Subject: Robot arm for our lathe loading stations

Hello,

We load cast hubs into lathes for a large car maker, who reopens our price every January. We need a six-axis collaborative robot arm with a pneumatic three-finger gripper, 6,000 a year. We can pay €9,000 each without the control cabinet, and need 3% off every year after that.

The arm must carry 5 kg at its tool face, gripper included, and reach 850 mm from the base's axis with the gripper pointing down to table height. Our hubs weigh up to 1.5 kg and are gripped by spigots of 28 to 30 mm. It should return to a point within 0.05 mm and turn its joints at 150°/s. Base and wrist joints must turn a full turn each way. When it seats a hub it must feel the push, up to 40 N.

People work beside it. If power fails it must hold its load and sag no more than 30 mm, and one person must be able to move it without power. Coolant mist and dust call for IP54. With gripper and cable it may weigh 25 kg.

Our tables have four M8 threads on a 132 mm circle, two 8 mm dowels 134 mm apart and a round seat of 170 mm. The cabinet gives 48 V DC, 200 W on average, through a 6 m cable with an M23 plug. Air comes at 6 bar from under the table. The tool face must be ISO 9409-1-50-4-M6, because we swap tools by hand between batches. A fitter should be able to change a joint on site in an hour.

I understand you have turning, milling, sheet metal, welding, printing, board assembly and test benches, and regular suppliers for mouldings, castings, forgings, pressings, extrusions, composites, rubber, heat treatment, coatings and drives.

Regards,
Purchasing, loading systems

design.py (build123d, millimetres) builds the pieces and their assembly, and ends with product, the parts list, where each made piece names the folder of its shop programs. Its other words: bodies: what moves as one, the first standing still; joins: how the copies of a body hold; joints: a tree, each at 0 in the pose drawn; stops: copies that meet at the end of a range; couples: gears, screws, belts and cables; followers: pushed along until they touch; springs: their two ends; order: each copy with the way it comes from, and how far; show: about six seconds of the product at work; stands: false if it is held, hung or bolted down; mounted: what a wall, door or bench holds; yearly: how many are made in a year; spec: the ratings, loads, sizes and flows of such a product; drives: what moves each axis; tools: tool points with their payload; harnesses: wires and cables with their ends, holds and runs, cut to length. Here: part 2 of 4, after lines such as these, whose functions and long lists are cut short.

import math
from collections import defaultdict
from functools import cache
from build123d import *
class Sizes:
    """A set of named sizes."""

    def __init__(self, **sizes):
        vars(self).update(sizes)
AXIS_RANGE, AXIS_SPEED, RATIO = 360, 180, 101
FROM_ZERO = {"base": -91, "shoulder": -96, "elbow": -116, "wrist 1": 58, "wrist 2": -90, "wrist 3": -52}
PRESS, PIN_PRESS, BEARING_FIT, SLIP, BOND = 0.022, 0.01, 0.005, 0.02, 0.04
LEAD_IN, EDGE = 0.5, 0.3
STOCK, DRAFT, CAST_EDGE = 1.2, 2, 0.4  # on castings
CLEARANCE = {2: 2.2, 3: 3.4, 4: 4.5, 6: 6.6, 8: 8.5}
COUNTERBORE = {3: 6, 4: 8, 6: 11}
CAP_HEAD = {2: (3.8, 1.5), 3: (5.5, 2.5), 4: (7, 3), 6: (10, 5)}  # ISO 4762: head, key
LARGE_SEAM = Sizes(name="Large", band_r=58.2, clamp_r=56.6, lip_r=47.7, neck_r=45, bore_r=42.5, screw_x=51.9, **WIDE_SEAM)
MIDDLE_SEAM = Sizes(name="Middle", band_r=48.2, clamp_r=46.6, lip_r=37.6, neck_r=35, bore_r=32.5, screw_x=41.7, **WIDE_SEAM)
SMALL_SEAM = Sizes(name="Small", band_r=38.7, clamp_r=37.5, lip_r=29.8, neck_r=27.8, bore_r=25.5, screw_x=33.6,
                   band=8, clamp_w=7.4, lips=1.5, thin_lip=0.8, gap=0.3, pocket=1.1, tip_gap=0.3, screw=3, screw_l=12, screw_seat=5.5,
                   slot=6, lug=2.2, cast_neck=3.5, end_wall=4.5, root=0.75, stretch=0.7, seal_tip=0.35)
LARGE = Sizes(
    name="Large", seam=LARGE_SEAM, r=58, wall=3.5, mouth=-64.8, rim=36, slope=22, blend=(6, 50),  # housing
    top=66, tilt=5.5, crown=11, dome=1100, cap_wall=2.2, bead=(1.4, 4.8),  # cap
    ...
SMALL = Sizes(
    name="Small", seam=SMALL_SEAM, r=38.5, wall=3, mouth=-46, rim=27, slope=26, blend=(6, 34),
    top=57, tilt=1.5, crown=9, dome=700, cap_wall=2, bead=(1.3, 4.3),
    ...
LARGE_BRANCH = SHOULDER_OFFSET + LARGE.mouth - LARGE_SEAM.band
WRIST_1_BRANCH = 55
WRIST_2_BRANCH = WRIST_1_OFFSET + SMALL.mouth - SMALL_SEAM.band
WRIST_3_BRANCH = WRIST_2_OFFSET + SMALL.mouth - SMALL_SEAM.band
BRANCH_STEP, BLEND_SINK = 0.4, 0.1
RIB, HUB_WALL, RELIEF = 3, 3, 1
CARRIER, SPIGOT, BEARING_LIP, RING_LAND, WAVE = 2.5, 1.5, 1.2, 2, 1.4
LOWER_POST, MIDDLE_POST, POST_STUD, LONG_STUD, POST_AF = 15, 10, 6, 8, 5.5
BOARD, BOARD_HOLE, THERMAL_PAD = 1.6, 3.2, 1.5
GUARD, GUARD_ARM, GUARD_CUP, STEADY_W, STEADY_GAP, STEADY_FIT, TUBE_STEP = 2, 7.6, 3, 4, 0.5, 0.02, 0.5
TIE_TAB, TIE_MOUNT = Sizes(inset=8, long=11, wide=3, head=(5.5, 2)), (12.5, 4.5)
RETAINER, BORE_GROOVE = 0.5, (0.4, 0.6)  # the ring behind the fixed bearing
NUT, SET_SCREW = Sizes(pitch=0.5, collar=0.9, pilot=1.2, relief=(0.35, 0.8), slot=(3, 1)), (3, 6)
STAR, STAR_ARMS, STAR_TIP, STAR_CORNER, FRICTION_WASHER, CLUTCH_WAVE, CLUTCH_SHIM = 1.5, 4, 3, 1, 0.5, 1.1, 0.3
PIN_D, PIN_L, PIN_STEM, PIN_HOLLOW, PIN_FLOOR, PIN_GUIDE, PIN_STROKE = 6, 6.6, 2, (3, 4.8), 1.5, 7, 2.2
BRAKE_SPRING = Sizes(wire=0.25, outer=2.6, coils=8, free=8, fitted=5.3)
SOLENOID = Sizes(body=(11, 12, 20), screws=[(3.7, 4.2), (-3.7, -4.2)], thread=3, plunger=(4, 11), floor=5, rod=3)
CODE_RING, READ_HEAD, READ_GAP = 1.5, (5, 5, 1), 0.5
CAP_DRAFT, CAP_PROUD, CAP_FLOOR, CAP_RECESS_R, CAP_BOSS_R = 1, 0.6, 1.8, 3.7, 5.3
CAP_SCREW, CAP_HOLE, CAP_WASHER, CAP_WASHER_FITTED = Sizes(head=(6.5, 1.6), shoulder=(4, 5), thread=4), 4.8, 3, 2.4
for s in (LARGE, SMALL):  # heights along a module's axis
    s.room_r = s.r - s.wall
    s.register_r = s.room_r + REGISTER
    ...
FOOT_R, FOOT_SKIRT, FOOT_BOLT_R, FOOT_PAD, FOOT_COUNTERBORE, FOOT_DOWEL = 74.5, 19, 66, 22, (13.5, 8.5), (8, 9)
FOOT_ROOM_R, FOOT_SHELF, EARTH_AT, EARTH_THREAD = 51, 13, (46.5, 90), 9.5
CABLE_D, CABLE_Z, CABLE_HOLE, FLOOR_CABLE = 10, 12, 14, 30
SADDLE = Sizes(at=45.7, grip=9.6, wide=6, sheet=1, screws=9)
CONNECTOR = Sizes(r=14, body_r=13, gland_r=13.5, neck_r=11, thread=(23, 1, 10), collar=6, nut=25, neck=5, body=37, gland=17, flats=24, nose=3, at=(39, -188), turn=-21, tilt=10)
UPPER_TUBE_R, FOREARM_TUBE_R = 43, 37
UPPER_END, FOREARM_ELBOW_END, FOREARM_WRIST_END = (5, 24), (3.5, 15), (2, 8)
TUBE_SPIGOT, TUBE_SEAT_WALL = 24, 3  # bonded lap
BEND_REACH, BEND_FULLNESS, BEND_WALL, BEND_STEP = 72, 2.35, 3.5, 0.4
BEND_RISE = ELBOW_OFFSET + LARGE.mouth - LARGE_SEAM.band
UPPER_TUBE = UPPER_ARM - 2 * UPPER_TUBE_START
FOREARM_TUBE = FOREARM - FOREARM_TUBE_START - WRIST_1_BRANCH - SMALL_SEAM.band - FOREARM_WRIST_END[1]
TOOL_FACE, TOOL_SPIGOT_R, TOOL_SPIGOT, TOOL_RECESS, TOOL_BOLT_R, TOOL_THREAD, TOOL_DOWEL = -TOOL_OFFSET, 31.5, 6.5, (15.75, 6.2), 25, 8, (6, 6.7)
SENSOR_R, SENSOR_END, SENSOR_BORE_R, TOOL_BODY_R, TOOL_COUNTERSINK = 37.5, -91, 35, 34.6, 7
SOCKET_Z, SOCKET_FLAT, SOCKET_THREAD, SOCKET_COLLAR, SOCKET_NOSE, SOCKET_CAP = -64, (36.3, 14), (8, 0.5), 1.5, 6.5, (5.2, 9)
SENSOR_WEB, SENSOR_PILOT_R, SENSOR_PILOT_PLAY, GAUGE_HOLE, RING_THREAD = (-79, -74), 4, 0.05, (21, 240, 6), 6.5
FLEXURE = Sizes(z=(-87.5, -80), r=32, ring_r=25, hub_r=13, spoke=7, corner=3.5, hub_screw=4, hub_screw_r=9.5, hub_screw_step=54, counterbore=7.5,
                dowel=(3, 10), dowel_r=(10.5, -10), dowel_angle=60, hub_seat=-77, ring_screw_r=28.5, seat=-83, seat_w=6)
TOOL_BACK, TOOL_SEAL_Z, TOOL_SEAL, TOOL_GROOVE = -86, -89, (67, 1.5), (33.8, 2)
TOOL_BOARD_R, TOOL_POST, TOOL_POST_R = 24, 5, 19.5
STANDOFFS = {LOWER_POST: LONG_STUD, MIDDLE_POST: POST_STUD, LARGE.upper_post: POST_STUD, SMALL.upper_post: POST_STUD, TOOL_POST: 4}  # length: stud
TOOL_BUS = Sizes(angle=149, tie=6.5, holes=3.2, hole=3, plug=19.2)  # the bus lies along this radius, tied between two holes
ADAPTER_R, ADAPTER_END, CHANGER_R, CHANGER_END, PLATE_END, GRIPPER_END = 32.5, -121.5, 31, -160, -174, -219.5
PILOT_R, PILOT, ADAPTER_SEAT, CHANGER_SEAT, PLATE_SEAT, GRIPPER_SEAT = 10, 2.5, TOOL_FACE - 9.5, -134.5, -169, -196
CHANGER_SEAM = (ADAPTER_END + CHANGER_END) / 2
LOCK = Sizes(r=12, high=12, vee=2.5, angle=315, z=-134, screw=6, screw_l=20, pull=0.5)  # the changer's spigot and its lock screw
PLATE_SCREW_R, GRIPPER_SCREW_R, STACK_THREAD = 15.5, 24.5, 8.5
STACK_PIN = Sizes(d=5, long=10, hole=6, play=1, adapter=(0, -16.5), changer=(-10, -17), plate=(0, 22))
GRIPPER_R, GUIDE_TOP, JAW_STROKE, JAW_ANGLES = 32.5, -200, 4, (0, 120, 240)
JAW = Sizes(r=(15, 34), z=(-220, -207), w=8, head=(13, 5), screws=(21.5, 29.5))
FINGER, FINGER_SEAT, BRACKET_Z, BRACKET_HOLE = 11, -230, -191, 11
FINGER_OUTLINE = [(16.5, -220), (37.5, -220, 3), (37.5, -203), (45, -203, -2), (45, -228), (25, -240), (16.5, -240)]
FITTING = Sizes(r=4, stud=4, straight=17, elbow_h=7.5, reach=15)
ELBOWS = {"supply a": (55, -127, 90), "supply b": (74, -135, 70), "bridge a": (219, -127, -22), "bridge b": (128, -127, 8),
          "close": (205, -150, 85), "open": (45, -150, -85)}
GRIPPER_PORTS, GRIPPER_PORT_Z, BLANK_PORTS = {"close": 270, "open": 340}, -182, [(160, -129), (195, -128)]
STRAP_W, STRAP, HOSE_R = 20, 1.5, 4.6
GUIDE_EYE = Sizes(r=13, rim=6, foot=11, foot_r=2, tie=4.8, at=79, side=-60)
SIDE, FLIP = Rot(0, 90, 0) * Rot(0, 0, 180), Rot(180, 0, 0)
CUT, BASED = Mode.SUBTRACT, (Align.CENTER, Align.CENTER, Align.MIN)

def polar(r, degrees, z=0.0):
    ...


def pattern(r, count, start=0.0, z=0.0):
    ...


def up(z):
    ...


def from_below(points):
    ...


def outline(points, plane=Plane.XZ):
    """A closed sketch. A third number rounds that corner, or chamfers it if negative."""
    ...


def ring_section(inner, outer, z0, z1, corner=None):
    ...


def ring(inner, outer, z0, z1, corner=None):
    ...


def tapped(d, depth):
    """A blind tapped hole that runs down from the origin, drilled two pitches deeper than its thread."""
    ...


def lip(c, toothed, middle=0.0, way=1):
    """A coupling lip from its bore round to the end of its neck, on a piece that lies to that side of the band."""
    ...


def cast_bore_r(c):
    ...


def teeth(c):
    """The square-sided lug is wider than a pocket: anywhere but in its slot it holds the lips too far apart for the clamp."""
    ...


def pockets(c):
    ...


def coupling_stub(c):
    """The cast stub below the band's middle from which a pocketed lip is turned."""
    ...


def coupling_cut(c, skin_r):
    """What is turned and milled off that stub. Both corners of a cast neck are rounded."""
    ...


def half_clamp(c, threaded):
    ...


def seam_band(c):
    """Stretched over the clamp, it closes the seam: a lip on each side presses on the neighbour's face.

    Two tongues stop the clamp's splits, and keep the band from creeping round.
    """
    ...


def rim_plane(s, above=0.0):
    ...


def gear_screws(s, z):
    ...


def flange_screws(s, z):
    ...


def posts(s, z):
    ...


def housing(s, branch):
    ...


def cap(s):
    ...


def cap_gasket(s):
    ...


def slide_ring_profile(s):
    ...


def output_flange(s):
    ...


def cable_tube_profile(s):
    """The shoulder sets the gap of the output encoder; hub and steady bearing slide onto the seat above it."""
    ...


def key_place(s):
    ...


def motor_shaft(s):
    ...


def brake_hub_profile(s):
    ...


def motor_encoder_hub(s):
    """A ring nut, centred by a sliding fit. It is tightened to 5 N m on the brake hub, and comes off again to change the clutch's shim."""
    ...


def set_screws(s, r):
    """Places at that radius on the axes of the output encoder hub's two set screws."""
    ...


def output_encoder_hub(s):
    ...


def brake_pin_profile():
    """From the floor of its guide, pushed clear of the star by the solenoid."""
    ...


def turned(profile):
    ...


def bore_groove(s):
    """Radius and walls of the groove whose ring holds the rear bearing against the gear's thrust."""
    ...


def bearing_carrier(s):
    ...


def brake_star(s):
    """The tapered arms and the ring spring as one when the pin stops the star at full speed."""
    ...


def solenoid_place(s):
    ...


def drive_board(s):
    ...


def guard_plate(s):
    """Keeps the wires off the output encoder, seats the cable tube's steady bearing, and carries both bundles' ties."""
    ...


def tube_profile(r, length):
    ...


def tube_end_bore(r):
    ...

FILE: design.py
def tube_end_profile(c, r, end):
    """A toothed lip, the flare, and the spigot that is bonded into a tube of radius r."""
    start, collar, spigot = c.band / 2, c.band_r - 0.6, r - TUBE_SEAT_WALL - BOND
    joint, tip, bore = start + end[1], start + end[1] + TUBE_SPIGOT, tube_end_bore(r)
    return [*lip(c, True), (collar, start, -EDGE), (collar, start + end[0], 2), (r, joint - 2.5, 5), (r, joint), (spigot, joint), (spigot, tip, -1),
            (bore, tip, -LEAD_IN), (bore, joint - 1), (c.bore_r, joint - 1 - abs(c.bore_r - bore) * 0.7)]


def tube_end(c, r, end):
    with BuildPart() as part:
        revolve(outline(tube_end_profile(c, r, end)), Axis.Z)
        add(teeth(c))
    return part.part


@cache
def bend_body(inset):
    """Sections fan about the inner corner, from the elbow's seam round to the forearm's."""
    big, small, n = LARGE_SEAM.band_r - BEND_STEP, MIDDLE_SEAM.band_r - BEND_STEP, BEND_FULLNESS
    x, z, sections = BEND_REACH + STOCK, BEND_RISE + STOCK, []
    for k in range(11):
        c, s, _ = polar(1, 9 * k)
        near = 1 / math.hypot(c / (x - big), s / (z - small))
        far = ((abs(c) / (x + big)) ** n + (s / (z + small)) ** n) ** (-1 / n)
        wide = small + (big - small) * (1 + math.cos(math.pi * (k / 10) ** 1.3)) / 2
        plane = Plane(Vector(x, 0, z) - Vector(c, 0, s) * (near + far) / 2, x_dir=(c, 0, s), z_dir=(-s, 0, c))
        a, b = (far - near) / 2 - inset, wide - inset
        corners = [plane.from_local_coords(p) for p in ((a, 0), (a, b), (0, b), (-a, b), (-a, 0), (-a, -b), (0, -b), (a, -b), (a, 0))]
        sections.append(Wire([Edge.make_bezier(*corners[i:i + 3], weights=[1, math.sqrt(0.5), 1]) for i in (0, 2, 4, 6)]))  # an ellipse
    return Solid.make_loft(sections)


BEND_SEAMS = [(LARGE_SEAM, up(BEND_RISE + LARGE_SEAM.band / 2)), (MIDDLE_SEAM, SIDE * up(BEND_REACH + MIDDLE_SEAM.band / 2))]


def bend_skin():
    with BuildPart() as skin:
        add(bend_body(0))
        for c, place in BEND_SEAMS:
            with Locations(place):
                add(coupling_stub(c))
    return skin.part


def bend_room():
    with BuildPart() as room:
        add(bend_body(BEND_WALL))
        for c, place in BEND_SEAMS:
            split(bisect_by=Plane(place).offset(-c.band / 2 - c.end_wall), keep=Keep.BOTTOM)
        for c, place in BEND_SEAMS:
            with Locations(place):
                add(ring(0, cast_bore_r(c), -c.band / 2 - c.end_wall - 2, 25))
    return room.part


def make_elbow_bend():
    with BuildPart() as bend:
        add(bend_skin())
        add(bend_room(), mode=CUT)
        for c, place in BEND_SEAMS:
            with Locations(place):
                add(coupling_cut(c, c.band_r - BEND_STEP), mode=CUT)
    return bend.part


# Tool flange with force sensor

def hub_screws(z):
    """Three on each side of the dowels. At 3 N m they hold 32 N m by friction, more than the wrist's brake."""
    return [polar(FLEXURE.hub_screw_r, FLEXURE.dowel_angle + side + k * FLEXURE.hub_screw_step, z) for side in (90, 270) for k in (-1, 0, 1)]


def hub_dowels(z):
    """A round and a diamond pin, in H7 holes on both sides. Their radii differ, so that the hub fits one way only."""
    return [polar(r, FLEXURE.dowel_angle, z) for r in FLEXURE.dowel_r]


def ring_screws(z):
    return pattern(FLEXURE.ring_screw_r, 6, 30, z)


def tool_posts(z):
    return pattern(TOOL_POST_R, 3, 60, z)


def tool_bolts(z):
    return pattern(TOOL_BOLT_R, 4, 45, z)


def sensor_housing_profile():
    c, (front, back) = SMALL_SEAM, SENSOR_WEB
    face, collar = SMALL.coupling - c.band / 2, c.band_r - 0.6
    return [*lip(c, False, SMALL.coupling, -1), (collar, face, -EDGE), (collar, face - 0.6), (SENSOR_R, face - 1.5), (SENSOR_R, SENSOR_END, 1.2),
            (SENSOR_BORE_R, SENSOR_END, -LEAD_IN), (SENSOR_BORE_R, front), (SENSOR_PILOT_R, front, -EDGE), (SENSOR_PILOT_R, back), (c.bore_r, back)]


def make_sensor_housing():
    with BuildPart() as part:
        revolve(outline(sensor_housing_profile()), Axis.Z)
        with Locations(up(SMALL.coupling)):
            add(pockets(SMALL_SEAM), mode=CUT)
        for d, points in ((CLEARANCE[FLEXURE.hub_screw], hub_screws(0)), (FLEXURE.dowel[0], hub_dowels(0)), (3, tool_posts(0)), (GAUGE_HOLE[2], [polar(*GAUGE_HOLE[:2])])):
            with Locations(*points):
                add(ring(0, d / 2, *SENSOR_WEB), mode=CUT)
        with Locations(*hub_screws(0)):
            add(ring(0, FLEXURE.counterbore / 2, FLEXURE.hub_seat, SENSOR_WEB[1]), mode=CUT)
        with Locations(up(SOCKET_Z) * SIDE):
            Cylinder(SOCKET_THREAD[0] / 2, SENSOR_R, align=BASED, mode=CUT)
            with Locations(up(SOCKET_FLAT[0])):
                Box(SOCKET_FLAT[1], SENSOR_R, 3, align=BASED, mode=CUT)
    return part.part


def flexure_profile():
    (front, back), seat, pilot = FLEXURE.z, SENSOR_WEB[0], SENSOR_PILOT_R - SENSOR_PILOT_PLAY
    return [(0, front), (FLEXURE.r - SLIP, front, -EDGE), (FLEXURE.r - SLIP, back, -EDGE), (FLEXURE.hub_r, back), (FLEXURE.hub_r, seat, -EDGE),
            (pilot, seat), (pilot, seat + 2, -LEAD_IN), (0, seat + 2)]


def flexure_windows():
    with BuildSketch(Plane.XY.offset(FLEXURE.z[0])) as windows:
        Circle(FLEXURE.ring_r)
        Circle(FLEXURE.hub_r + 0.5, mode=CUT)
        with PolarLocations(FLEXURE.r / 2, 3):
            Rectangle(FLEXURE.r, FLEXURE.spoke, mode=CUT)
        fillet(windows.vertices(), FLEXURE.corner)
    return windows.sketch


def make_sensor_flexure():
    with BuildPart() as flexure:
        revolve(outline(flexure_profile()), Axis.Z)
        extrude(flexure_windows(), FLEXURE.z[1] - FLEXURE.z[0], mode=CUT)
        for d, points in ((FLEXURE.hub_screw, hub_screws(0)), (FLEXURE.dowel[0], hub_dowels(0)), (CLEARANCE[3], ring_screws(0))):
            with Locations(*points):
                add(ring(0, d / 2, FLEXURE.z[0], SENSOR_WEB[0]), mode=CUT)
        with Locations(up(FLEXURE.seat)):
            with PolarLocations(FLEXURE.ring_screw_r, 6, 30):
                Box(FLEXURE.r - FLEXURE.ring_r + 2, FLEXURE.seat_w, FLEXURE.z[1] - FLEXURE.seat, align=BASED, mode=CUT)  # seats of the screw heads
    return flexure.part


def tool_flange_profile():
    step, seat, spigot = TOOL_FACE + TOOL_SPIGOT, FLEXURE.z[0], TOOL_SPIGOT_R - 0.01
    low, high, floor = TOOL_SEAL_Z - TOOL_GROOVE[1] / 2, TOOL_SEAL_Z + TOOL_GROOVE[1] / 2, TOOL_FACE + TOOL_RECESS[1]
    return [(0, floor), (TOOL_RECESS[0], floor), (TOOL_RECESS[0], TOOL_FACE, -LEAD_IN), (spigot, TOOL_FACE, -LEAD_IN), (spigot, step), (TOOL_BODY_R, step, -LEAD_IN),
            (TOOL_BODY_R, low), (TOOL_GROOVE[0], low), (TOOL_GROOVE[0], high), (TOOL_BODY_R, high), (TOOL_BODY_R, TOOL_BACK, -LEAD_IN),
            (FLEXURE.r, TOOL_BACK, -EDGE), (FLEXURE.r, seat), (FLEXURE.ring_r + 0.5, seat), (FLEXURE.ring_r, seat - 0.4), (0, seat - 0.4)]


def make_tool_flange():
    with BuildPart() as flange:
        revolve(outline(tool_flange_profile()), Axis.Z)
        with Locations(*from_below(tool_bolts(TOOL_FACE))):
            add(tapped(6, TOOL_THREAD), mode=CUT)
        with Locations((TOOL_BOLT_R, 0, TOOL_FACE)):
            Cylinder(TOOL_DOWEL[0] / 2, TOOL_DOWEL[1], align=BASED, mode=CUT)
        with Locations(*tool_bolts(TOOL_FACE), (TOOL_BOLT_R, 0, TOOL_FACE)):
            Cone(TOOL_COUNTERSINK / 2, 0, TOOL_COUNTERSINK / 2, align=BASED, mode=CUT)
        with Locations(*ring_screws(FLEXURE.z[0])):
            add(tapped(3, RING_THREAD), mode=CUT)
    return flange.part


def make_tool_board():
    with BuildPart() as board:
        with BuildSketch():
            Circle(TOOL_BOARD_R)
            with Locations(Rot(0, 0, GAUGE_HOLE[1]) * Pos(TOOL_BOARD_R, 0)):
                RectangleRounded(12, 7, 3, mode=CUT)
            with Locations(*tool_posts(0)):
                Circle(BOARD_HOLE / 2, mode=CUT)
            with Locations(*[Rot(0, 0, TOOL_BUS.angle) * Pos(TOOL_BUS.tie, side * TOOL_BUS.holes) for side in (-1, 1)]):
                Circle(TOOL_BUS.hole / 2, mode=CUT)
        extrude(amount=BOARD)
    return board.part


# Gripper stack

def changer_screws(z):
    return pattern(TOOL_BOLT_R, 4, 0, z)


def plate_screws(z):
    return pattern(PLATE_SCREW_R, 3, 0, z)


def gripper_screws(z):
    return pattern(GRIPPER_SCREW_R, 3, 60, z)


def pin_holes(at, z):
    """The holes of a locating pin on both sides of a face."""
    return Pos(*at, z) * ring(0, STACK_PIN.d / 2, -STACK_PIN.hole, STACK_PIN.hole)


def pin_slot(at, z, d=STACK_PIN.d):
    """The radial slot for a locating pin, on a face."""
    with BuildSketch(Plane(Vector(*at, z), x_dir=(*at, 0), z_dir=(0, 0, 1))) as slot:
        SlotOverall(d + 2 * (SLIP + STACK_PIN.play), d + 2 * SLIP)
    return slot.sketch


def spacer_profile(top, bottom, pilot_r):
    """A round plate with a pilot above and a centring recess below."""
    pilot = pilot_r - SLIP
    return [(0, top + PILOT), (pilot, top + PILOT, -LEAD_IN), (pilot, top), (ADAPTER_R, top, -LEAD_IN), (ADAPTER_R, bottom, -LEAD_IN),
            (PILOT_R, bottom, -LEAD_IN), (PILOT_R, bottom + PILOT + 0.5), (0, bottom + PILOT + 0.5)]


def make_tool_adapter():
    with BuildPart() as adapter:
        revolve(outline(spacer_profile(TOOL_FACE, ADAPTER_END, TOOL_RECESS[0])), Axis.Z)
        with Locations(*from_below(tool_bolts(ADAPTER_END))):
            CounterBoreHole(CLEARANCE[6] / 2, COUNTERBORE[6] / 2, ADAPTER_SEAT - ADAPTER_END)
        with Locations(*from_below(changer_screws(ADAPTER_END))):
            add(tapped(4, STACK_THREAD), mode=CUT)
        extrude(pin_slot((TOOL_BOLT_R, 0), TOOL_FACE, TOOL_DOWEL[0]), -TOOL_DOWEL[1], mode=CUT)
        extrude(pin_slot(STACK_PIN.adapter, ADAPTER_END), STACK_PIN.hole, mode=CUT)
    return adapter.part


def make_gripper_plate():
    with BuildPart() as plate:
        revolve(outline(spacer_profile(CHANGER_END, PLATE_END, PILOT_R)), Axis.Z)
        with Locations(*from_below(plate_screws(PLATE_END))):
            CounterBoreHole(CLEARANCE[4] / 2, COUNTERBORE[4] / 2, PLATE_SEAT - PLATE_END)
        with Locations(*gripper_screws(CHANGER_END)):
            Hole(2)
        for face in (CHANGER_END, PLATE_END):
            extrude(pin_slot(STACK_PIN.plate, face), STACK_PIN.hole, both=True, mode=CUT)
    return plate.part


def make_finger():
    with BuildPart() as finger:
        extrude(outline(FINGER_OUTLINE), FINGER / 2, both=True)
        with Locations(*[(x, 0, 0) for x in JAW.screws]):
            add(ring(0, CLEARANCE[3] / 2, FINGER_SEAT, JAW.z[0]), mode=CUT)
            add(ring(0, COUNTERBORE[3] / 2, FINGER_SEAT - 20, FINGER_SEAT), mode=CUT)
    return finger.part


# Bought parts

def make_cap_screw(d, length):
    head, key = CAP_HEAD[d]
    with BuildPart() as screw:
        revolve(outline([(0, -length), (d / 2, -length, -min(0.12 * d, 0.6)), (d / 2, 0), (head / 2, 0), (head / 2, d, -0.1 * d), (0, d)]), Axis.Z)
        with BuildSketch(Plane.XY.offset(d)):
            RegularPolygon(key / 2, 6, major_radius=False)
        extrude(amount=-0.55 * d, mode=CUT)
    return screw.part


def make_button_screw(length):
    """ISO 7380 M3."""
    with BuildPart() as screw:
        revolve(outline([(0, -length), (1.5, -length, -0.35), (1.5, 0), (2.85, 0), (2.85, 0.3), (2, 1.3, 2), (1.2, 1.65), (0, 1.65)]), Axis.Z)
        with BuildSketch(Plane.XY.offset(1.65)):
            RegularPolygon(1, 6, major_radius=False)
        extrude(amount=-1, mode=CUT)
    return screw.part


def make_cap_shoulder_screw():
    (head, high), (shoulder, long) = CAP_SCREW.head, CAP_SCREW.shoulder
    tip = -long - CAP_SCREW.thread
    with BuildPart() as screw:
        revolve(outline([(0, tip), (1.5, tip, -0.35), (1.5, -long), (shoulder / 2, -long), (shoulder / 2, 0), (head / 2, 0), (head / 2, high, 1.2), (0, high)]), Axis.Z)
        with BuildSketch(Plane.XY.offset(high)):
            RegularPolygon(1, 6, major_radius=False)
        extrude(amount=-high, mode=CUT)
    return screw.part


def make_set_screw():
    """ISO 4026."""
    d, length = SET_SCREW
    with BuildPart() as screw:
        revolve(outline([(0, -length), (d / 2, -length, -0.5), (d / 2, 0, -EDGE), (0, 0)]), Axis.Z)
        with BuildSketch():
            RegularPolygon(d / 4, 6, major_radius=False)
        extrude(amount=-2, mode=CUT)
    return screw.part


def make_diamond_pin(d, long):
    """Its lower half is a press fit. The upper half is relieved along X, and bears on two lands."""
    with BuildPart() as pin:
        add(make_dowel(d, long))
        add(ring(0, d / 2 + PIN_PRESS, d / 10, long / 2))
        with BuildSketch(Plane.XY.offset(long / 2)):
            Circle(d)
            Polygon((0.4 * d, 0), (0, 0.8 * d), (-0.4 * d, 0), (0, -0.8 * d), mode=CUT)
        extrude(amount=long, mode=CUT)
    return pin.part


def make_dowel(d, length):
    return ring(0, d / 2, 0, length, -d / 10)


def post_thread(length):
    return min(length - 1.5, 7.5)


def make_standoff(length):
    with BuildPart() as post:
        with BuildSketch():
            RegularPolygon(POST_AF / 2, 6, major_radius=False)
        extrude(amount=length)
        add(ring(0, 1.5, -STANDOFFS[length], 0))
        add(ring(0, 1.5, length - post_thread(length), length), mode=CUT)
    return post.part


def wave_washer(inner, outer, fitted, sheet, waves):
    rise, points = (fitted - sheet) / 2, 8 * waves
    rims = [Edge.make_spline([polar(r, 360 * k / points, rise + polar(rise, 45 * k)[0]) for k in range(points)], periodic=True) for r in (inner, outer)]
    with BuildPart() as washer:
        extrude(Face.make_surface_from_curves(*rims), sheet, dir=(0, 0, 1))
    return washer.part


def bearing_wave_washer(s):
    return wave_washer(s.seal_r - 0.3, s.bearing_r - 0.2, WAVE, s.preload[0], 3)


def brake_wave_washer(s):
    return wave_washer(s.sleeve_r + 0.1, s.disc_r, CLUTCH_WAVE, s.clutch[0], 4)


def lip_seal(shaft_r, outer, wide):
    """Its lip is drawn 0.1 into the shaft; the open side is at z = 0."""
    return turned([(shaft_r - 0.1, 0.8), (shaft_r + 0.7, 0.5), (shaft_r + 1.4, wide - 1), (outer - 1, wide - 1), (outer - 1, 0), (outer + 0.04, 0, -EDGE),
                   (outer + 0.04, wide, -EDGE), (shaft_r + 0.6, wide)])


def parallel_key(s):
    wide, long, _ = s.key
    with BuildPart() as key:
        with BuildSketch():
            SlotOverall(long, wide)
        extrude(amount=wide)
        chamfer(key.faces().sort_by(Axis.Z)[0].edges() + key.faces().sort_by(Axis.Z)[-1].edges(), 0.2)
    return key.part


def bearing_ring(bore_r, between, outer_r, w, outer):
    """One ring of a deep groove bearing."""
    r, far, bead = between + 0.05 * outer, outer_r if outer else bore_r, min(1, w / 5)
    return turned([(r, 0), (far, 0, -EDGE), (far, w, -EDGE), (r, w), (r, w / 2 + bead), (r - bead, w / 2, bead), (r, w / 2 - bead)])


def motor_bearing(s, outer):
    return bearing_ring(s.journal_r, s.inner_ring_r, s.bearing_r, s.bearing_w, outer)


def steady_bearing(s, outer):
    return bearing_ring(s.tip_r, (s.tip_r + s.steady_r) / 2, s.steady_r, STEADY_W, outer)


def circlip(s):
    thick, groove_r, wide = s.clip
    with BuildPart() as clip:
        with BuildSketch(Plane.XY.offset(s.cam - thick)):
            with Locations((0, 0.4)):
                Circle(groove_r + wide - 0.4)
            with PolarLocations(groove_r + 1.9, 2, 252, 72):
                Circle(1.8)
                Circle(0.85, mode=CUT)
            Circle(groove_r, mode=CUT)
            Rectangle(2.6, 2 * groove_r, align=(Align.CENTER, Align.MAX), mode=CUT)
        extrude(amount=thick)
    return clip.part


def bore_ring(s):
    with BuildPart() as retainer:
        revolve(ring_section(s.bearing_r - s.retainer, bore_groove(s)[0], 0, RETAINER), Axis.Z, 345)
    return retainer.part


def raceway(s, gap):
    """The V on which the crossed rollers run, from the bottom up."""
    r, middle, half = s.spline_r + 0.5 + gap, s.race_top - s.race / 2, s.race / 7
    return [(r, middle - half), (r + half, middle), (r, middle + half)]


def roller_outer_ring(s):
    r, low = raceway(s, 0.1)[0][0], s.spline_top + RELIEF
    with BuildPart() as part:
        revolve(outline([(r, low), *raceway(s, 0.1), (r, s.race_top), (s.gear_r - SLIP, s.race_top, -EDGE), (s.gear_r - SLIP, low, -EDGE)]), Axis.Z)
        with Locations(*gear_screws(s, s.race_top)):
            Hole(CLEARANCE[s.screw] / 2)
    return part.part


def flange_thread(s):
    return s.flange_screw_l - s.web - s.spline + 1.5


def roller_inner_ring(s):
    r, top = raceway(s, 0)[0][0], s.race_top - RELIEF
    with BuildPart() as part:
        revolve(outline([(r, s.spline_top), *raceway(s, 0), (r, top), (s.pitch_r + 1, top), (s.pitch_r + 1, s.spline_top)]), Axis.Z)
        with Locations(*flange_screws(s, s.spline_top)):
            Cylinder(s.screw / 2, flange_thread(s), align=BASED, mode=CUT)
    return part.part


def circular_spline(s):
    with BuildPart() as part:
        revolve(ring_section(s.pitch_r + 0.05, s.spline_r - SLIP, s.flange, s.spline_top, -EDGE), Axis.Z)
        with Locations(*flange_screws(s, s.spline_top)):
            Hole(CLEARANCE[s.screw] / 2)
    return part.part


def flexspline(s):
    bore, low, disc = s.pitch_r - 0.8, s.flange + 0.5, s.race_top + 0.6
    with BuildPart() as part:
        revolve(outline([(bore, low), (s.pitch_r - 0.05, low), (s.pitch_r - 0.05, s.spline_top), (bore + 0.4, s.spline_top + 1), (bore + 0.4, disc, 1),
                         (s.brim_r, disc), (s.brim_r, s.race_top), (s.gear_r - SLIP, s.race_top), (s.gear_r - SLIP, s.shoulder, -LEAD_IN),
                         (s.brim_r, s.shoulder), (s.brim_r, disc + 0.4), (bore, disc + 0.4, 1.4)]), Axis.Z)
        with Locations(*gear_screws(s, s.shoulder)):
            Hole(CLEARANCE[s.screw] / 2)
    return part.part


def wave_generator(s):
    rim, low, hub_r, top = s.pitch_r - 0.85, s.flange + 0.7, s.step_r + 3, s.cam + s.cam_hub
    with BuildPart() as part:
        revolve(outline([(s.step_r, s.cam), (s.step_r + 4.5, s.cam), (s.step_r + 4.5, low), (rim, low, -EDGE), (rim, s.spline_top, -EDGE),
                         (hub_r, s.spline_top), (hub_r, top), (s.step_r, top, -0.15)]), Axis.Z)
        with Locations((s.step_r, 0, s.key_z)):
            Box(2 * (s.key[0] - s.key[2] + 0.2), s.key[0], s.cam_hub, mode=CUT)
    return part.part


def stator(s):
    with BuildPart() as stack:
        with BuildSketch(Plane.XY.offset(s.stack[0])):
            Circle(s.stator_r - 0.025)
            Circle(s.air_r, mode=CUT)
            with PolarLocations(s.air_r, 18, 10):
                Rectangle(2.4, 1.5, mode=CUT)  # slot mouths
        extrude(amount=s.stack[1] - s.stack[0])
    return stack.part


def winding_radii(s):
    return s.air_r + 1.3, s.stator_r - s.ledge - 0.8


def windings(s):
    """The heads of the 18 coils, potted."""
    inner, outer = winding_radii(s)
    with BuildPart() as coils:
        for z in (s.stack[0] - s.winding, s.stack[1]):
            revolve(ring_section(inner, outer, z, z + s.winding, -0.6), Axis.Z)
        with Locations(up(s.stack[0] - s.winding), up(s.stack[1] + s.winding)):
            with PolarLocations((inner + outer) / 2, 18, s.lead_angle + 10):
                Box(outer - inner + 2, 0.8, s.winding, mode=CUT)
    return coils.part


def magnet_rotor(s):
    with BuildPart() as rotor:
        revolve(ring_section(s.rotor_r, s.air_r - 0.6, s.stack[0] - 1, s.stack[1] + 1, -EDGE), Axis.Z)
        with PolarLocations(s.air_r - 0.6, 16, 5):
            Box(4, 0.8, s.r, mode=CUT)  # between the magnets
    return rotor.part


def make_read_head():
    with BuildPart() as head:
        Box(*READ_HEAD, align=BASED)
    return head.part


def thermal_pad(s):
    with BuildPart() as pad:
        with BuildSketch():
            RectangleRounded(s.pad[0] - 1, s.pad[1] - 1, 3)
        extrude(amount=THERMAL_PAD)
    return pad.part


def make_solenoid():
    d, long = SOLENOID.plunger
    with BuildPart() as frame:
        Box(*SOLENOID.body, align=BASED)
        Hole(PIN_STEM / 2 + 0.05)
        add(ring(0, d / 2 + 0.05, SOLENOID.floor, SOLENOID.floor + long + PIN_STROKE), mode=CUT)
        with Locations(*SOLENOID.screws):
            Cylinder(1, SOLENOID.thread, align=BASED, mode=CUT)
    return frame.part


def make_solenoid_plunger():
    """Drawn pulled in. Its upper rod is the button that frees the joint by hand."""
    d, long = SOLENOID.plunger
    with BuildPart() as plunger:
        add(ring(0, PIN_STEM / 2, -SOLENOID.rod, SOLENOID.body[2] + 1))
        add(ring(0, d / 2, SOLENOID.floor, SOLENOID.floor + long))
    return plunger.part


def flat_mount():
    """The bundle runs along X, and its tie passes under the bridge."""
    wide, high = TIE_MOUNT
    with BuildPart() as mount:
        Box(wide, wide, high - 2.5, align=BASED)
        Box(6, 4, high, align=BASED)
        with Locations(up(high - 2.5)):
            Box(3.2, wide, 1.5, align=BASED, mode=CUT)
    return mount.part


def make_tie_mount():
    """Its foam pad is drawn bent to the bore of a tube, whose axis runs along X."""
    with BuildPart() as mount:
        add(flat_mount())
        with Locations(up(tube_end_bore(FOREARM_TUBE_R)) * Rot(0, -90, 0)):
            Cylinder(tube_end_bore(FOREARM_TUBE_R), TIE_MOUNT[0], mode=Mode.INTERSECT)
    return mount.part


def make_hose_mount():
    """Its foam pad is drawn bent to the branch of a wrist housing, the flattest of its seats, whose axis runs along Y."""
    wide, branch_r = TIE_MOUNT[0], SMALL.r - BRANCH_STEP
    with BuildPart() as mount:
        add(flat_mount())
        Box(wide, wide, 2)
        with Locations(up(-branch_r) * Rot(-90, 0, 0)):
            Cylinder(branch_r, 2 * wide, mode=CUT)
    return mount.part

def make_cable_grommet():
    """Seals the base cable and guards it from kinks; its axis runs out of the foot."""
    bore, seat, inside = CABLE_D / 2 - 0.2, CABLE_HOLE / 2 + 0.15, FOOT_ROOM_R - FOOT_R
    return turned([(bore, inside), (seat, inside, -1), (seat, 0), (seat + 1.5, 0), (seat + 1.5, 2, 1), (bore + 1, 5), (bore, 5)])


def make_cable_saddle():
    """About the cable, which runs along X. It squeezes the jacket, and the screen that is folded back over it, into the foot's bed."""
    top, r = FOOT_SHELF - CABLE_Z, SADDLE.grip / 2
    with BuildPart() as saddle:
        with BuildSketch(Plane.YZ):
            with Locations((0, top)):
                Rectangle(2 * SADDLE.screws + SADDLE.wide, 2 * SADDLE.sheet)
                SlotCenterToCenter(2 * top, 2 * (r + SADDLE.sheet), 90)
                SlotCenterToCenter(2 * top, 2 * r, 90, mode=CUT)
        extrude(amount=SADDLE.wide / 2, both=True)
        split(bisect_by=Plane.XY.offset(top), keep=Keep.BOTTOM)
        with Locations((0, SADDLE.screws), (0, -SADDLE.screws)):
            Hole(CLEARANCE[3] / 2)
    return saddle.part


def connector_end(start):
    return start + CONNECTOR.body + CONNECTOR.gland


def connector_shell(start):
    """The body and the gland nut that both halves of the plug pair share."""
    seam, end, nut_r = start + CONNECTOR.body, connector_end(start), CONNECTOR.gland_r
    with BuildPart() as shell:
        revolve(outline([(0, start), (CONNECTOR.body_r, start, -1), (CONNECTOR.body_r, seam, -LEAD_IN), (CONNECTOR.neck_r, seam), (CONNECTOR.neck_r, seam + 1),
                         (nut_r, seam + 1, -LEAD_IN), (nut_r, end, CONNECTOR.nose), (0, end)]), Axis.Z)
        with Locations(up(seam + CONNECTOR.gland / 3)):
            with PolarLocations(CONNECTOR.flats, 2, 90):
                Box(CONNECTOR.flats, CONNECTOR.flats, CONNECTOR.gland, align=BASED, mode=CUT)
    return shell.part


def make_base_connector():
    """The arm's half, with the pins and the M23 x 1 outside thread."""
    d, _, long = CONNECTOR.thread
    with BuildPart() as coupler:
        revolve(outline([(0, 0), (d / 2 - 2, 0), (d / 2 - 2, -long), (d / 2, -long, -LEAD_IN), (d / 2, 0), (CONNECTOR.r, 0, -1),
                         (CONNECTOR.r, CONNECTOR.collar, -1), (0, CONNECTOR.collar)]), Axis.Z)
        add(connector_shell(CONNECTOR.collar))
    return coupler.part


def make_cable_connector():
    """The half on the control box's cable, with the sockets and the fluted coupling nut."""
    d, _, long = CONNECTOR.thread
    back = CONNECTOR.nut + CONNECTOR.neck
    with BuildPart() as plug:
        revolve(outline([(0, long + 1), (d / 2, long + 1), (d / 2, 0), (CONNECTOR.r, 0, -1), (CONNECTOR.r, CONNECTOR.nut, -1.5),
                         (CONNECTOR.neck_r, CONNECTOR.nut), (CONNECTOR.neck_r, back), (0, back)]), Axis.Z)
        with Locations(up(CONNECTOR.nut / 2)):
            with PolarLocations(CONNECTOR.r + 1.5, 12, 15):
                Cylinder(2, CONNECTOR.nut - 8, mode=CUT)
        add(connector_shell(back))
    return plug.part


def make_tool_socket():
    """M8, eight pins, IEC 61076-2-104."""
    with BuildPart() as socket:
        revolve(outline([(0, -8), (SOCKET_THREAD[0] / 2, -8, -EDGE), (SOCKET_THREAD[0] / 2, 0), (5, 0), (5, 1.5, -EDGE), (4, 1.5), (4, 8, -LEAD_IN), (2.9, 8), (2.9, 7), (0, 7)]), Axis.Z)
        with Locations((0, 0, 7), *pattern(1.9, 7, 0, 7)):
            Hole(0.35, 3)
    return socket.part


def make_socket_cap():
    """Screws onto the socket's M8 x 1 nose."""
    (r, high), bore, deep = SOCKET_CAP, SOCKET_THREAD[0] / 2, SOCKET_NOSE + 0.3
    return turned([(bore, 0), (r, 0, -EDGE), (r, high, 2.5), (0, high), (0, deep), (bore, deep)])


def make_tool_seal():
    with BuildPart() as seal:
        Torus((TOOL_SEAL[0] + TOOL_SEAL[1]) / 2 + 0.15, TOOL_SEAL[1] / 2)
    return seal.part


def make_gauge_foil():
    with BuildPart() as foil:
        with BuildSketch(Plane.XY.offset(FLEXURE.z[1])):
            Circle(FLEXURE.hub_r + 3)
            with PolarLocations(FLEXURE.ring_r / 2, 3):
                Rectangle(FLEXURE.ring_r - 1, FLEXURE.spoke - 0.5)
            Circle(FLEXURE.hub_r + 0.5, mode=CUT)
        extrude(amount=0.2)
    return foil.part


def port(r, angle, z):
    """An M5 air port's spot face on a round body."""
    return Rot(0, 0, angle) * Pos(r - 0.5, 0, z) * Rot(0, 90, 0)


def port_cut():
    return turned([(0, -5), (2.5, -5), (2.5, 0), (4.8, 0), (4.8, 2), (0, 2)])


CHANGER_PORTS = [port(CHANGER_R, *p[:2]) for p in [*ELBOWS.values(), *BLANK_PORTS]]
ROBOT_PORTS, TOOL_PORTS = ([p for p in CHANGER_PORTS if side * (p.position.Z - CHANGER_SEAM) > 0] for side in (1, -1))
LOCK_AXIS = Rot(0, 0, LOCK.angle) * up(LOCK.z) * SIDE
LOCK_SCREW = LOCK_AXIS * up(LOCK.r - LOCK.vee + 2 * LOCK.pull + LOCK.screw_l)


def make_tool_changer():
    """The robot half. Its screws seat above the parting face, so that it stays on the adapter when the tool comes off."""
    floor = CHANGER_SEAM + LOCK.high + 0.5
    with BuildPart() as changer:
        revolve(outline([(0, ADAPTER_END + PILOT), (PILOT_R - SLIP, ADAPTER_END + PILOT, -LEAD_IN), (PILOT_R - SLIP, ADAPTER_END), (CHANGER_R, ADAPTER_END, -LEAD_IN),
                         (CHANGER_R, CHANGER_SEAM, -0.7), (LOCK.r, CHANGER_SEAM, -LEAD_IN), (LOCK.r, floor), (0, floor)]), Axis.Z)
        with Locations(*from_below(changer_screws(CHANGER_SEAM))):
            CounterBoreHole(CLEARANCE[4] / 2, COUNTERBORE[4] / 2, CHANGER_SEAT - CHANGER_SEAM)
        with Locations(LOCK_AXIS):
            Cylinder(LOCK.screw / 2, CHANGER_R + 1, align=BASED, mode=CUT)
        with Locations(*ROBOT_PORTS):
            add(port_cut(), mode=CUT)
        add([pin_holes(STACK_PIN.adapter, ADAPTER_END), pin_holes(STACK_PIN.changer, CHANGER_SEAM)], mode=CUT)
    return changer.part


def make_changer_tool_half():
    """The lock screw's cone bears on the upper flank of the spigot's groove, and draws the halves together."""
    r, top, root = LOCK.r - SLIP, CHANGER_SEAM + LOCK.high, LOCK.z - LOCK.pull
    groove = [(r, root + LOCK.vee - SLIP), (LOCK.r - LOCK.vee, root), (r, root - LOCK.vee + SLIP)]
    with BuildPart() as half:
        revolve(outline([(0, top), (r, top, -1), *groove, (r, CHANGER_SEAM), (CHANGER_R, CHANGER_SEAM, -0.7), (CHANGER_R, CHANGER_END, -LEAD_IN),
                         (PILOT_R, CHANGER_END, -LEAD_IN), (PILOT_R, CHANGER_END + PILOT + 0.5), (0, CHANGER_END + PILOT + 0.5)]), Axis.Z)
        with Locations(*plate_screws(CHANGER_END)):
            Hole(2, STACK_THREAD)
        with Locations(*TOOL_PORTS):
            add(port_cut(), mode=CUT)
        add([pin_holes(STACK_PIN.changer, CHANGER_SEAM), pin_holes(STACK_PIN.plate, CHANGER_END)], mode=CUT)
    return half.part


def make_changer_lock_screw():
    r, long = LOCK.screw / 2, LOCK.screw_l
    with BuildPart() as screw:
        revolve(outline([(0, -long), (LOCK.pull, -long), (r, r - LOCK.pull - long), (r, 0, -EDGE), (0, 0)]), Axis.Z)
        with BuildSketch():
            RegularPolygon(r / 2, 6, major_radius=False)
        extrude(amount=-r, mode=CUT)
    return screw.part


def jaw_section(play):
    (low, high), (head_w, head_h) = JAW.z, JAW.head
    half = [(JAW.w / 2 + play, low), (JAW.w / 2 + play, high - head_h - play), (head_w / 2 + play, high - head_h - play), (head_w / 2 + play, high + play)]
    return [*half, *[(-y, z) for y, z in reversed(half)]]


BRACKET_SCREW = up(BRACKET_Z + 2.5) * SIDE * up(GRIPPER_R + 5)
BRACKET_SCREWS = [Rot(0, 0, angle) * BRACKET_SCREW for angle in JAW_ANGLES[1:]]


def make_gripper_body():
    with BuildPart() as body:
        revolve(outline([(0, PLATE_END + PILOT), (PILOT_R - SLIP, PLATE_END + PILOT, -LEAD_IN), (PILOT_R - SLIP, PLATE_END), (GRIPPER_R, PLATE_END, -LEAD_IN),
                         (GRIPPER_R, GRIPPER_END, -1), (0, GRIPPER_END)]), Axis.Z)
        for angle in JAW_ANGLES:
            guide = Plane(Rot(0, 0, angle) * Plane.YZ.offset(JAW.r[0] - JAW_STROKE - 1).location)
            extrude(outline(jaw_section(0.04), guide), GRIPPER_R, dir=guide.z_dir, mode=CUT)
        with Locations(up(JAW.z[1])):
            with PolarLocations(JAW.r[0] + 3 - JAW_STROKE / 2, 3):
                Box(6 + JAW_STROKE, 5.2, 6.4, mode=CUT)  # the wedge hook's travel
        with Locations(up(GUIDE_TOP)):
            with PolarLocations(GRIPPER_R + 26.5, 3, 60):
                Cylinder(30, 30, align=BASED, mode=CUT)  # flutes
        with Locations(up(GRIPPER_END)):
            with PolarLocations(GRIPPER_R, 3, 60):
                Box(2 * (GRIPPER_R - GRIPPER_SCREW_R), 7, 12, align=BASED, mode=CUT)  # mouths of the counterbores
        with Locations(up(GRIPPER_END + 6)):
            with PolarLocations(GRIPPER_R, 3, 33):
                Box(7, 3, 50, align=BASED, mode=CUT)  # sensor slots
        with Locations(*from_below(gripper_screws(GRIPPER_END))):
            CounterBoreHole(CLEARANCE[4] / 2, COUNTERBORE[4] / 2 - 0.25, GRIPPER_SEAT - GRIPPER_END)
        with Locations(*[port(GRIPPER_R, angle, GRIPPER_PORT_Z) for angle in GRIPPER_PORTS.values()]):
            add(port_cut(), mode=CUT)
        with Locations(*BRACKET_SCREWS):
            add(ring(0, 1.5, -BRACKET_HOLE, 0), mode=CUT)
        add(pin_holes(STACK_PIN.plate, PLATE_END), mode=CUT)
    return body.part


def make_gripper_jaw():
    with BuildPart() as jaw:
        extrude(outline(jaw_section(0), Plane.YZ.offset(JAW.r[0])), JAW.r[1] - JAW.r[0], dir=(1, 0, 0))
        with Locations((JAW.r[0] + 3, 0, JAW.z[1])):
            Box(6, 5, 6)  # wedge hook
        with Locations(*[(x, 0, JAW.z[0]) for x in JAW.screws]):
            Hole(1.5, 7.5)
    return jaw.part


def make_sensor_bracket():
    with BuildPart() as bracket:
        with Locations((GRIPPER_R + 2, 0, BRACKET_Z)):
            Box(12, 14, 14)
        chamfer(bracket.edges().filter_by(Axis.Z), 1.5)
        add(ring(0, GRIPPER_R, GRIPPER_END, PLATE_END), mode=CUT)
        with Locations(Pos(GRIPPER_R + 4, 0, BRACKET_Z - 3.8) * Rot(90, 0, 0)):
            Hole(2.1)
        with Locations(BRACKET_SCREW):
            Hole(CLEARANCE[3] / 2)
            Cylinder(COUNTERBORE[3] / 2, 6, align=BASED, mode=CUT)
    return bracket.part


def make_straight_fitting():
    with BuildPart() as fitting:
        revolve(outline([(1.25, -FITTING.stud), (2.5, -FITTING.stud), (2.5, 0), (FITTING.r - 0.1, 0), (FITTING.r - 0.1, FITTING.straight - 3, -LEAD_IN), (3, FITTING.straight - 3),
                         (3, FITTING.straight - 1), (FITTING.r, FITTING.straight - 1), (FITTING.r, FITTING.straight), (2, FITTING.straight), (2, 5), (1.25, 5)]), Axis.Z)
        with BuildSketch():
            RegularPolygon(FITTING.r, 6, major_radius=False)
            Circle(2, mode=CUT)
        extrude(amount=4)
    return fitting.part


def make_elbow_fitting():
    """The hose goes in from +X."""
    with BuildPart() as fitting:
        with BuildSketch():
            RegularPolygon(FITTING.r, 6, major_radius=False)
        extrude(amount=2.5)
        add(ring(0, 2.5, -FITTING.stud, 0))
        add(ring(0, FITTING.r - 0.1, 1, FITTING.elbow_h + FITTING.r + 0.5, 1))
        with Locations(up(FITTING.elbow_h) * SIDE):
            add(ring(0, FITTING.r - 0.4, 0, FITTING.reach - 2.5))
            add(ring(0, 2.8, 0, FITTING.reach))
            add(ring(0, FITTING.r, FITTING.reach - 1, FITTING.reach))
            add(ring(0, 2, -1.5, FITTING.reach), mode=CUT)
        add(ring(0, 1.25, -FITTING.stud, FITTING.elbow_h), mode=CUT)
    return fitting.part


def make_port_plug():
    with BuildPart() as plug:
        revolve(outline([(0, -FITTING.stud), (2.5, -FITTING.stud), (2.5, 0), (FITTING.r, 0), (FITTING.r, 4, 1), (0, 4)]), Axis.Z)
        with BuildSketch(Plane.XY.offset(4)):
            RegularPolygon(1.25, 6, major_radius=False)
        extrude(amount=-2.5, mode=CUT)
    return plug.part


def make_strap(tube_r, hose_r=HOSE_R, wide=STRAP_W):
    """Wound round a tube and the hose, which lies at +X."""
    with BuildPart() as strap:
        for grow, mode in ((STRAP, Mode.ADD), (0, CUT)):
            big, small, apart = tube_r + grow, hose_r + grow, tube_r + hose_r
            c, s, _ = polar(1, math.degrees(math.acos((big - small) / apart)))
            with BuildSketch():
                with BuildLine():
                    round_tube = ThreePointArc((big * c, big * s), (-big, 0), (big * c, -big * s))
                    round_hose = ThreePointArc((apart + small * c, -small * s), (apart + small, 0), (apart + small * c, small * s))
                    Line(round_tube @ 1, round_hose @ 0)
                    Line(round_hose @ 1, round_tube @ 0)
                make_face()
            extrude(amount=wide / 2, both=True, mode=mode)
    return strap.part


def make_guide_eye():
    """It stands at +X on a gland nut, to which its foot is tied."""
    e = GUIDE_EYE
    with BuildPart() as eye:
        with Locations((CONNECTOR.gland_r + e.rim + e.r, 0)):
            Torus(e.r + e.rim / 2, e.rim / 2)
        with Locations((CONNECTOR.gland_r + e.foot_r, 0, -e.foot)):
            Cylinder(e.foot_r, e.foot - 1, align=BASED)
    return eye.part


# Made pieces that come in several sizes

def make_large_housing():
    return housing(LARGE, LARGE_BRANCH)


def make_wrist_1_housing():
    return housing(SMALL, WRIST_1_BRANCH)


def make_wrist_2_housing():
    return housing(SMALL, WRIST_2_BRANCH)


def make_wrist_3_housing():
    return housing(SMALL, WRIST_3_BRANCH)


def make_large_cap():
    return cap(LARGE)


def make_small_cap():
    return cap(SMALL)


def make_large_cap_gasket():
    return cap_gasket(LARGE)


def make_small_cap_gasket():
    return cap_gasket(SMALL)


def make_large_output_flange():
    return output_flange(LARGE)


def make_small_output_flange():
    return output_flange(SMALL)


def make_large_motor_shaft():
    return motor_shaft(LARGE)


def make_small_motor_shaft():
    return motor_shaft(SMALL)


def make_large_bearing_carrier():
    return bearing_carrier(LARGE)


def make_small_bearing_carrier():
    return bearing_carrier(SMALL)


def make_large_brake_star():
    return brake_star(LARGE)


def make_small_brake_star():
    return brake_star(SMALL)


def make_large_output_encoder_hub():
    return output_encoder_hub(LARGE)


def make_small_output_encoder_hub():
    return output_encoder_hub(SMALL)


def make_large_drive_board():
    return drive_board(LARGE)


def make_small_drive_board():
    return drive_board(SMALL)


def make_large_guard_plate():
    return guard_plate(LARGE)


def make_small_guard_plate():
    return guard_plate(SMALL)


def make_large_slide_ring():
    return turned(slide_ring_profile(LARGE))


def make_small_slide_ring():
    return turned(slide_ring_profile(SMALL))


def make_large_cable_tube():
    return turned(cable_tube_profile(LARGE))


def make_small_cable_tube():
    return turned(cable_tube_profile(SMALL))


def make_large_brake_hub():
    return turned(brake_hub_profile(LARGE))


def make_small_brake_hub():
    return turned(brake_hub_profile(SMALL))


def make_large_motor_encoder_hub():
    return motor_encoder_hub(LARGE)


def make_small_motor_encoder_hub():
    return motor_encoder_hub(SMALL)


def make_large_tapped_clamp():
    return half_clamp(LARGE_SEAM, threaded=True)


def make_large_counterbored_clamp():
    return half_clamp(LARGE_SEAM, threaded=False)


def make_large_band():
    return seam_band(LARGE_SEAM)


def make_middle_tapped_clamp():
    return half_clamp(MIDDLE_SEAM, threaded=True)


def make_middle_counterbored_clamp():
    return half_clamp(MIDDLE_SEAM, threaded=False)


def make_middle_band():
    return seam_band(MIDDLE_SEAM)


def make_small_tapped_clamp():
    return half_clamp(SMALL_SEAM, threaded=True)


def make_small_counterbored_clamp():
    return half_clamp(SMALL_SEAM, threaded=False)


def make_small_band():
    return seam_band(SMALL_SEAM)


def make_brake_pin():
    return turned(brake_pin_profile())


def make_brake_spring():
    return ring(BRAKE_SPRING.outer / 2 - BRAKE_SPRING.wire, BRAKE_SPRING.outer / 2, 0, BRAKE_SPRING.fitted)


def make_upper_tube():
    return turned(tube_profile(UPPER_TUBE_R, UPPER_TUBE))


def make_forearm_tube():
    return turned(tube_profile(FOREARM_TUBE_R, FOREARM_TUBE))


def make_upper_tube_end():
    return tube_end(LARGE_SEAM, UPPER_TUBE_R, UPPER_END)


def make_forearm_elbow_end():
    return tube_end(MIDDLE_SEAM, FOREARM_TUBE_R, FOREARM_ELBOW_END)


def make_forearm_wrist_end():
    return tube_end(SMALL_SEAM, FOREARM_TUBE_R, FOREARM_WRIST_END)


# Where each copy sits, what holds it, and when it goes on

PLACES, BODIES, JOINS = defaultdict(list), defaultdict(list), []
JOINTS, STOPS, COUPLES, FOLLOWERS, DRIVES, SPRINGS = [], [], [], [], [], []


def put(piece, place, body):
    PLACES[piece].append(place)
    BODIES[body].append(f"{piece}-{len(PLACES[piece])}")
    return BODIES[body][-1]


def point(frame, x=0.0, y=0.0, z=0.0):
    return [round(v, 4) for v in (frame * Pos(x, y, z)).position]


def way(frame, x=0.0, y=0.0, z=0.0):
    return [round(v, 7) for v in ((frame * Pos(x, y, z)).position - frame.position).normalized()]


def step(copies, frame, travel, **more):
    """Copies that come along the frame's axis: from +Z if travel is positive."""
    return {"put": [copies] if isinstance(copies, str) else copies, "from": way(frame, z=travel), "travel": abs(travel), **more}


def group(name, steps, frame, travel):
    return [{"group": name, "steps": steps}, step("@" + name, frame, travel)]


def fit_module(axis, s, frame, mate, housing_name, case, output, case_moves=False):
    """One joint module. The housing belongs to the link named case, the flange to the link named output, where it meets the seam mate."""
    rotor, brake, catch, clutch, far = f"{axis} rotor", f"{axis} brake", f"{axis} brake pin", f"{axis} slip clutch", 2.5 * s.r
    keyed = mate * up(-s.coupling)

    def own(piece, body=case, place=Location()):
        return put(f"{s.name} {piece}", (keyed if body == output else frame) * place, body)

    def standoffs(length, z):
        return [put(f"Standoff M3x{length}", frame * Pos(*p), case) for p in posts(s, z)]

    def bearing(z, kind="bearing", turns=rotor):
        return own(f"{kind} inner ring", turns, up(z)), own(f"{kind} outer ring", case, up(z))

    def over(copies):
        return step(copies, frame, far)

    def under(copies):
        return step(copies, frame, -far)

    shell, stack, coils = put(housing_name, frame, case), own("stator"), own("windings")
    seal, preload = own("motor seal", case, up(s.seal)), own("bearing wave washer", case, up(s.front_bearing - WAVE))
    shaft, magnets, key, clip = own("motor shaft", rotor), own("rotor", rotor), own("key", rotor, key_place(s)), own("circlip", rotor)
    front, rear = bearing(s.front_bearing), bearing(s.rear_bearing)
    carrier, fixing, lower = own("bearing carrier"), own("bore ring", case, up(s.rear_bearing - RETAINER)), standoffs(LOWER_POST, s.seat + CARRIER)
    gear = [own("flexspline"), own("output bearing outer ring"), own("output bearing inner ring", output), own("circular spline", output), own("wave generator", rotor)]
    gear_bolts = [put(f"Screw M{s.screw}x{s.gear_screw_l}", frame * p, case) for p in from_below(gear_screws(s, s.spline_top + RELIEF))]
    flange, tube, nose_seal = own("output flange", output), own("cable tube", output), own("output seal", output, up(s.flange) * FLIP)
    flange_bolts = [put(f"Screw M{s.screw}x{s.flange_screw_l}", keyed * p, output) for p in from_below(flange_screws(s, s.flange - s.web))]
    slide = own("slide ring")

    guide, on_board = frame * solenoid_place(s) * up(s.seat + PIN_FLOOR), frame * solenoid_place(s) * up(s.board + BOARD)
    spring, pin, plunger, solenoid = put("Brake spring", guide, case), put("Brake pin", guide, catch), put("Solenoid plunger", on_board, brake), put("Brake solenoid", on_board, case)
    solenoid_screws = [put("Screw M2x4", on_board * Pos(x, y, -BOARD) * FLIP, case) for x, y in SOLENOID.screws]
    brake_hub, star = own("brake hub", rotor), own("brake star", clutch, Rot(0, 0, s.pin_angle + 180 / STAR_ARMS) * up(s.star))
    washers = [own("friction washer", rotor, up(z)) for z in (s.star - FRICTION_WASHER, s.star + STAR)]
    shim = own("clutch shim", rotor, up(s.star + STAR + FRICTION_WASHER))
    clutch_spring, motor_hub = own("brake wave washer", rotor, up(s.motor_hub - CLUTCH_WAVE)), own("motor encoder hub", rotor)
    motor_ring, output_ring = own("encoder ring", rotor, up(s.motor_ring)), own("encoder ring", output, up(s.output_ring))
    output_hub, steady = put(f"{s.name} output encoder hub", frame, output), bearing(s.steady_z, "steady bearing", output)
    hub_screw_places = {put("Set screw M3x6", frame * p, output): frame * p for p in set_screws(s, s.tip_r - BEARING_FIT + SET_SCREW[1])}
    pad, board = own("thermal pad", case, Rot(0, 0, s.pad_angle) * Pos(s.pad_r, 0, s.board - THERMAL_PAD)), own("drive board", case, up(s.board))
    heads = [put("Motor read head", frame * Pos(s.read_r, 0, s.board) * FLIP, case), put("Output read head", frame * Pos(s.read_r, 0, s.board + BOARD), case)]
    middle, guard = standoffs(MIDDLE_POST, s.board + BOARD), own("guard plate", case, up(s.guard))
    upper = standoffs(s.upper_post, s.guard + GUARD)
    gasket, lid = own("cap gasket", case, rim_plane(s).location), own("cap")
    lid_washers = [put("Cap washer", frame * Pos(*p), case) for p in posts(s, s.cap_seat + CAP_FLOOR)]
    lid_screws = [put("Cap shoulder screw", frame * Pos(*p), case) for p in posts(s, s.post_top + CAP_SCREW.shoulder[1])]

    JOINS.extend([a, b, "press"] for a, b in [(seal, shell), (front[0], shaft), (rear[0], shaft), (nose_seal, flange), (slide, shell), (brake_hub, shaft), (steady[1], guard)])
    # For service, guard plate and steady bearing lift off the cable tube; two set screws free the output encoder, and with it board, brake and gear unit
    # They are tightened to 0.15 N m, and the joint's zero is taught afterwards
    JOINS.extend([a, b, "glue"] for a, b in [(stack, shell), (magnets, shaft), (motor_ring, motor_hub), (output_ring, output_hub), (pad, carrier), (gasket, shell), (tube, flange)])
    JOINS.extend([head, board, "solder"] for head in heads)
    hinge = {"type": "hinge", "at": point(frame, z=s.coupling), "axis": way(frame, z=1)}
    JOINTS.extend([{"name": axis, "on": output if case_moves else case, "moves": case if case_moves else output, **hinge,
                    "range": [end * AXIS_RANGE - FROM_ZERO[axis] for end in (-1, 1)]},
                   {"name": rotor, "on": case, "moves": rotor, **hinge, "at": point(frame, z=s.stack[0])},
                   {"name": clutch, "on": rotor, "moves": clutch, **hinge, "at": point(frame, z=s.star + STAR / 2), "holds_by": [washers[1], star]}])
    # The brake is drawn released, as with power on; at the other end of the stroke the pin stands in the star
    # The motor takes the load and turns the star off the pin before the solenoid pushes
    JOINTS.extend({"name": name, "type": "slide", "on": case, "moves": name, "at": point(place, z=PIN_L / 2), "axis": way(frame, z=1), "range": [0, PIN_STROKE]}
                  for name, place in ((brake, on_board), (catch, guide)))
    FOLLOWERS.append({"joint": catch, "between": [pin, plunger], "toward": 1})
    STOPS.extend({"joint": brake, "at": at, "between": [plunger, solenoid]} for at in (0, PIN_STROKE))
    SPRINGS.append({"copy": spring, "from": [case, point(guide)], "to": [catch, point(guide, z=BRAKE_SPRING.fitted)]})
    COUPLES.append({"follows": rotor, "drive": axis, "ratio": -RATIO if case_moves else RATIO, "between": [gear[4], gear[3]], "unit": True})
    DRIVES.extend([{"joint": axis, "by": [stack, magnets], "rated": s.rated, "peak": s.peak, "speed": AXIS_SPEED, "brake": True},
                   {"joint": brake, "by": [solenoid, plunger], "rated": 0.6, "peak": 4, "speed": 100}])

    # Rear bearing and brake hub are pressed on while the gear bore is still open, with an anvil under the shaft's nose
    steps = [{"put": [shell]}, over(seal), over([stack, coils]), over(preload),
             *group(f"{axis} motor shaft", [{"put": [shaft]}, over(magnets), under(list(front))], frame, far),
             *group(f"{axis} fixed bearing", [{"put": [carrier]}, under(list(rear)), under(fixing)], frame, far), over(brake_hub), over(lower),
             *map(over, [spring, pin, washers[0], star, washers[1], shim, clutch_spring, motor_hub, motor_ring]),
             {"put": [key], "path": [[4 * v for v in way(frame, x=1)], [far * v for v in way(frame, z=-1)]]},
             under(gear), under(gear_bolts), under(clip),
             *group(f"{axis} output", [{"put": [flange]}, over(tube), over(nose_seal)], frame, -far), under(flange_bolts), under(slide), over(pad),
             *group(f"{axis} board", [{"put": [board]}, under(heads[0]), over(heads[1]), over([solenoid, plunger]), under(solenoid_screws)], frame, far),
             *group(f"{axis} output encoder", [{"put": [output_hub]}, under(output_ring)], frame, far),
             *[step(screw, place, 20) for screw, place in hub_screw_places.items()], over(middle),
             *group(f"{axis} guard", [{"put": [guard]}, under(list(steady))], frame, far), over(upper)]
    return Sizes(axis=axis, s=s, frame=frame, case=case, board=board, coils=coils, guard=guard, last=upper[-1], steps=steps,
                 closing=[*map(over, [gasket, lid, lid_washers, lid_screws])])


def fit_clamp(c, frame, body, toothed, pocketed):
    """Two half clamps, their screws and the band, about the frame's axis. M4 is tightened to 3 N m and M3 to 1.3 N m: 165 MPa under the head."""
    tapped_half, plain_half = put(f"{c.name} tapped clamp", frame * Rot(0, 0, 180), body), put(f"{c.name} counterbored clamp", frame, body)
    across = frame * Rot(-90, 0, 0)
    screws = [put(f"Screw M{c.screw}x{c.screw_l}", across * Pos(x, 0, c.screw_seat), body) for x in (-c.screw_x, c.screw_x)]
    band = put(f"{c.name} band", frame, body)
    JOINS.extend([half, flange, "clamp"] for half in (tapped_half, plain_half) for flange in (toothed, pocketed))
    JOINS.append([band, tapped_half, "press"])  # it holds on both halves by its own stretch
    return [step(tapped_half, across, -c.band_r), step(plain_half, across, c.band_r), step(screws, across, 30), {"put": [band], "in_place": "opened"}]


TIE_MOUNTS = {}


def fit_tube(name, frame, body, start, length, r, near, far):
    """A tube with its two ends, each given as its piece and the middle of its band. A tie mount sits in the spigot of each."""
    tube, ends = put(name, frame * up(start), body), [put(near[0], frame * up(near[1]), body), put(far[0], far[1] * up(far[2]), body)]
    JOINS.extend([end, tube, "glue"] for end in ends)  # a fixture lines up the keying lugs while the epoxy cures
    steps = [{"put": [tube]}, step(ends[0], frame, -40), step(ends[1], frame, 40)]
    for end, z, out in zip(ends, (start + TUBE_SPIGOT / 2, start + length - TUBE_SPIGOT / 2), (-1, 1)):
        place = frame * up(z) * SIDE * up(-tube_end_bore(r))
        mount = put("Tie mount", place, body)
        TIE_MOUNTS[mount] = place
        JOINS.append([mount, end, "glue"])
        steps.append({"put": [mount], "path": [[15 * v for v in way(place, z=1)], [80 * v for v in way(frame, z=out)]]})
    return group(name.lower(), steps, frame, 30)
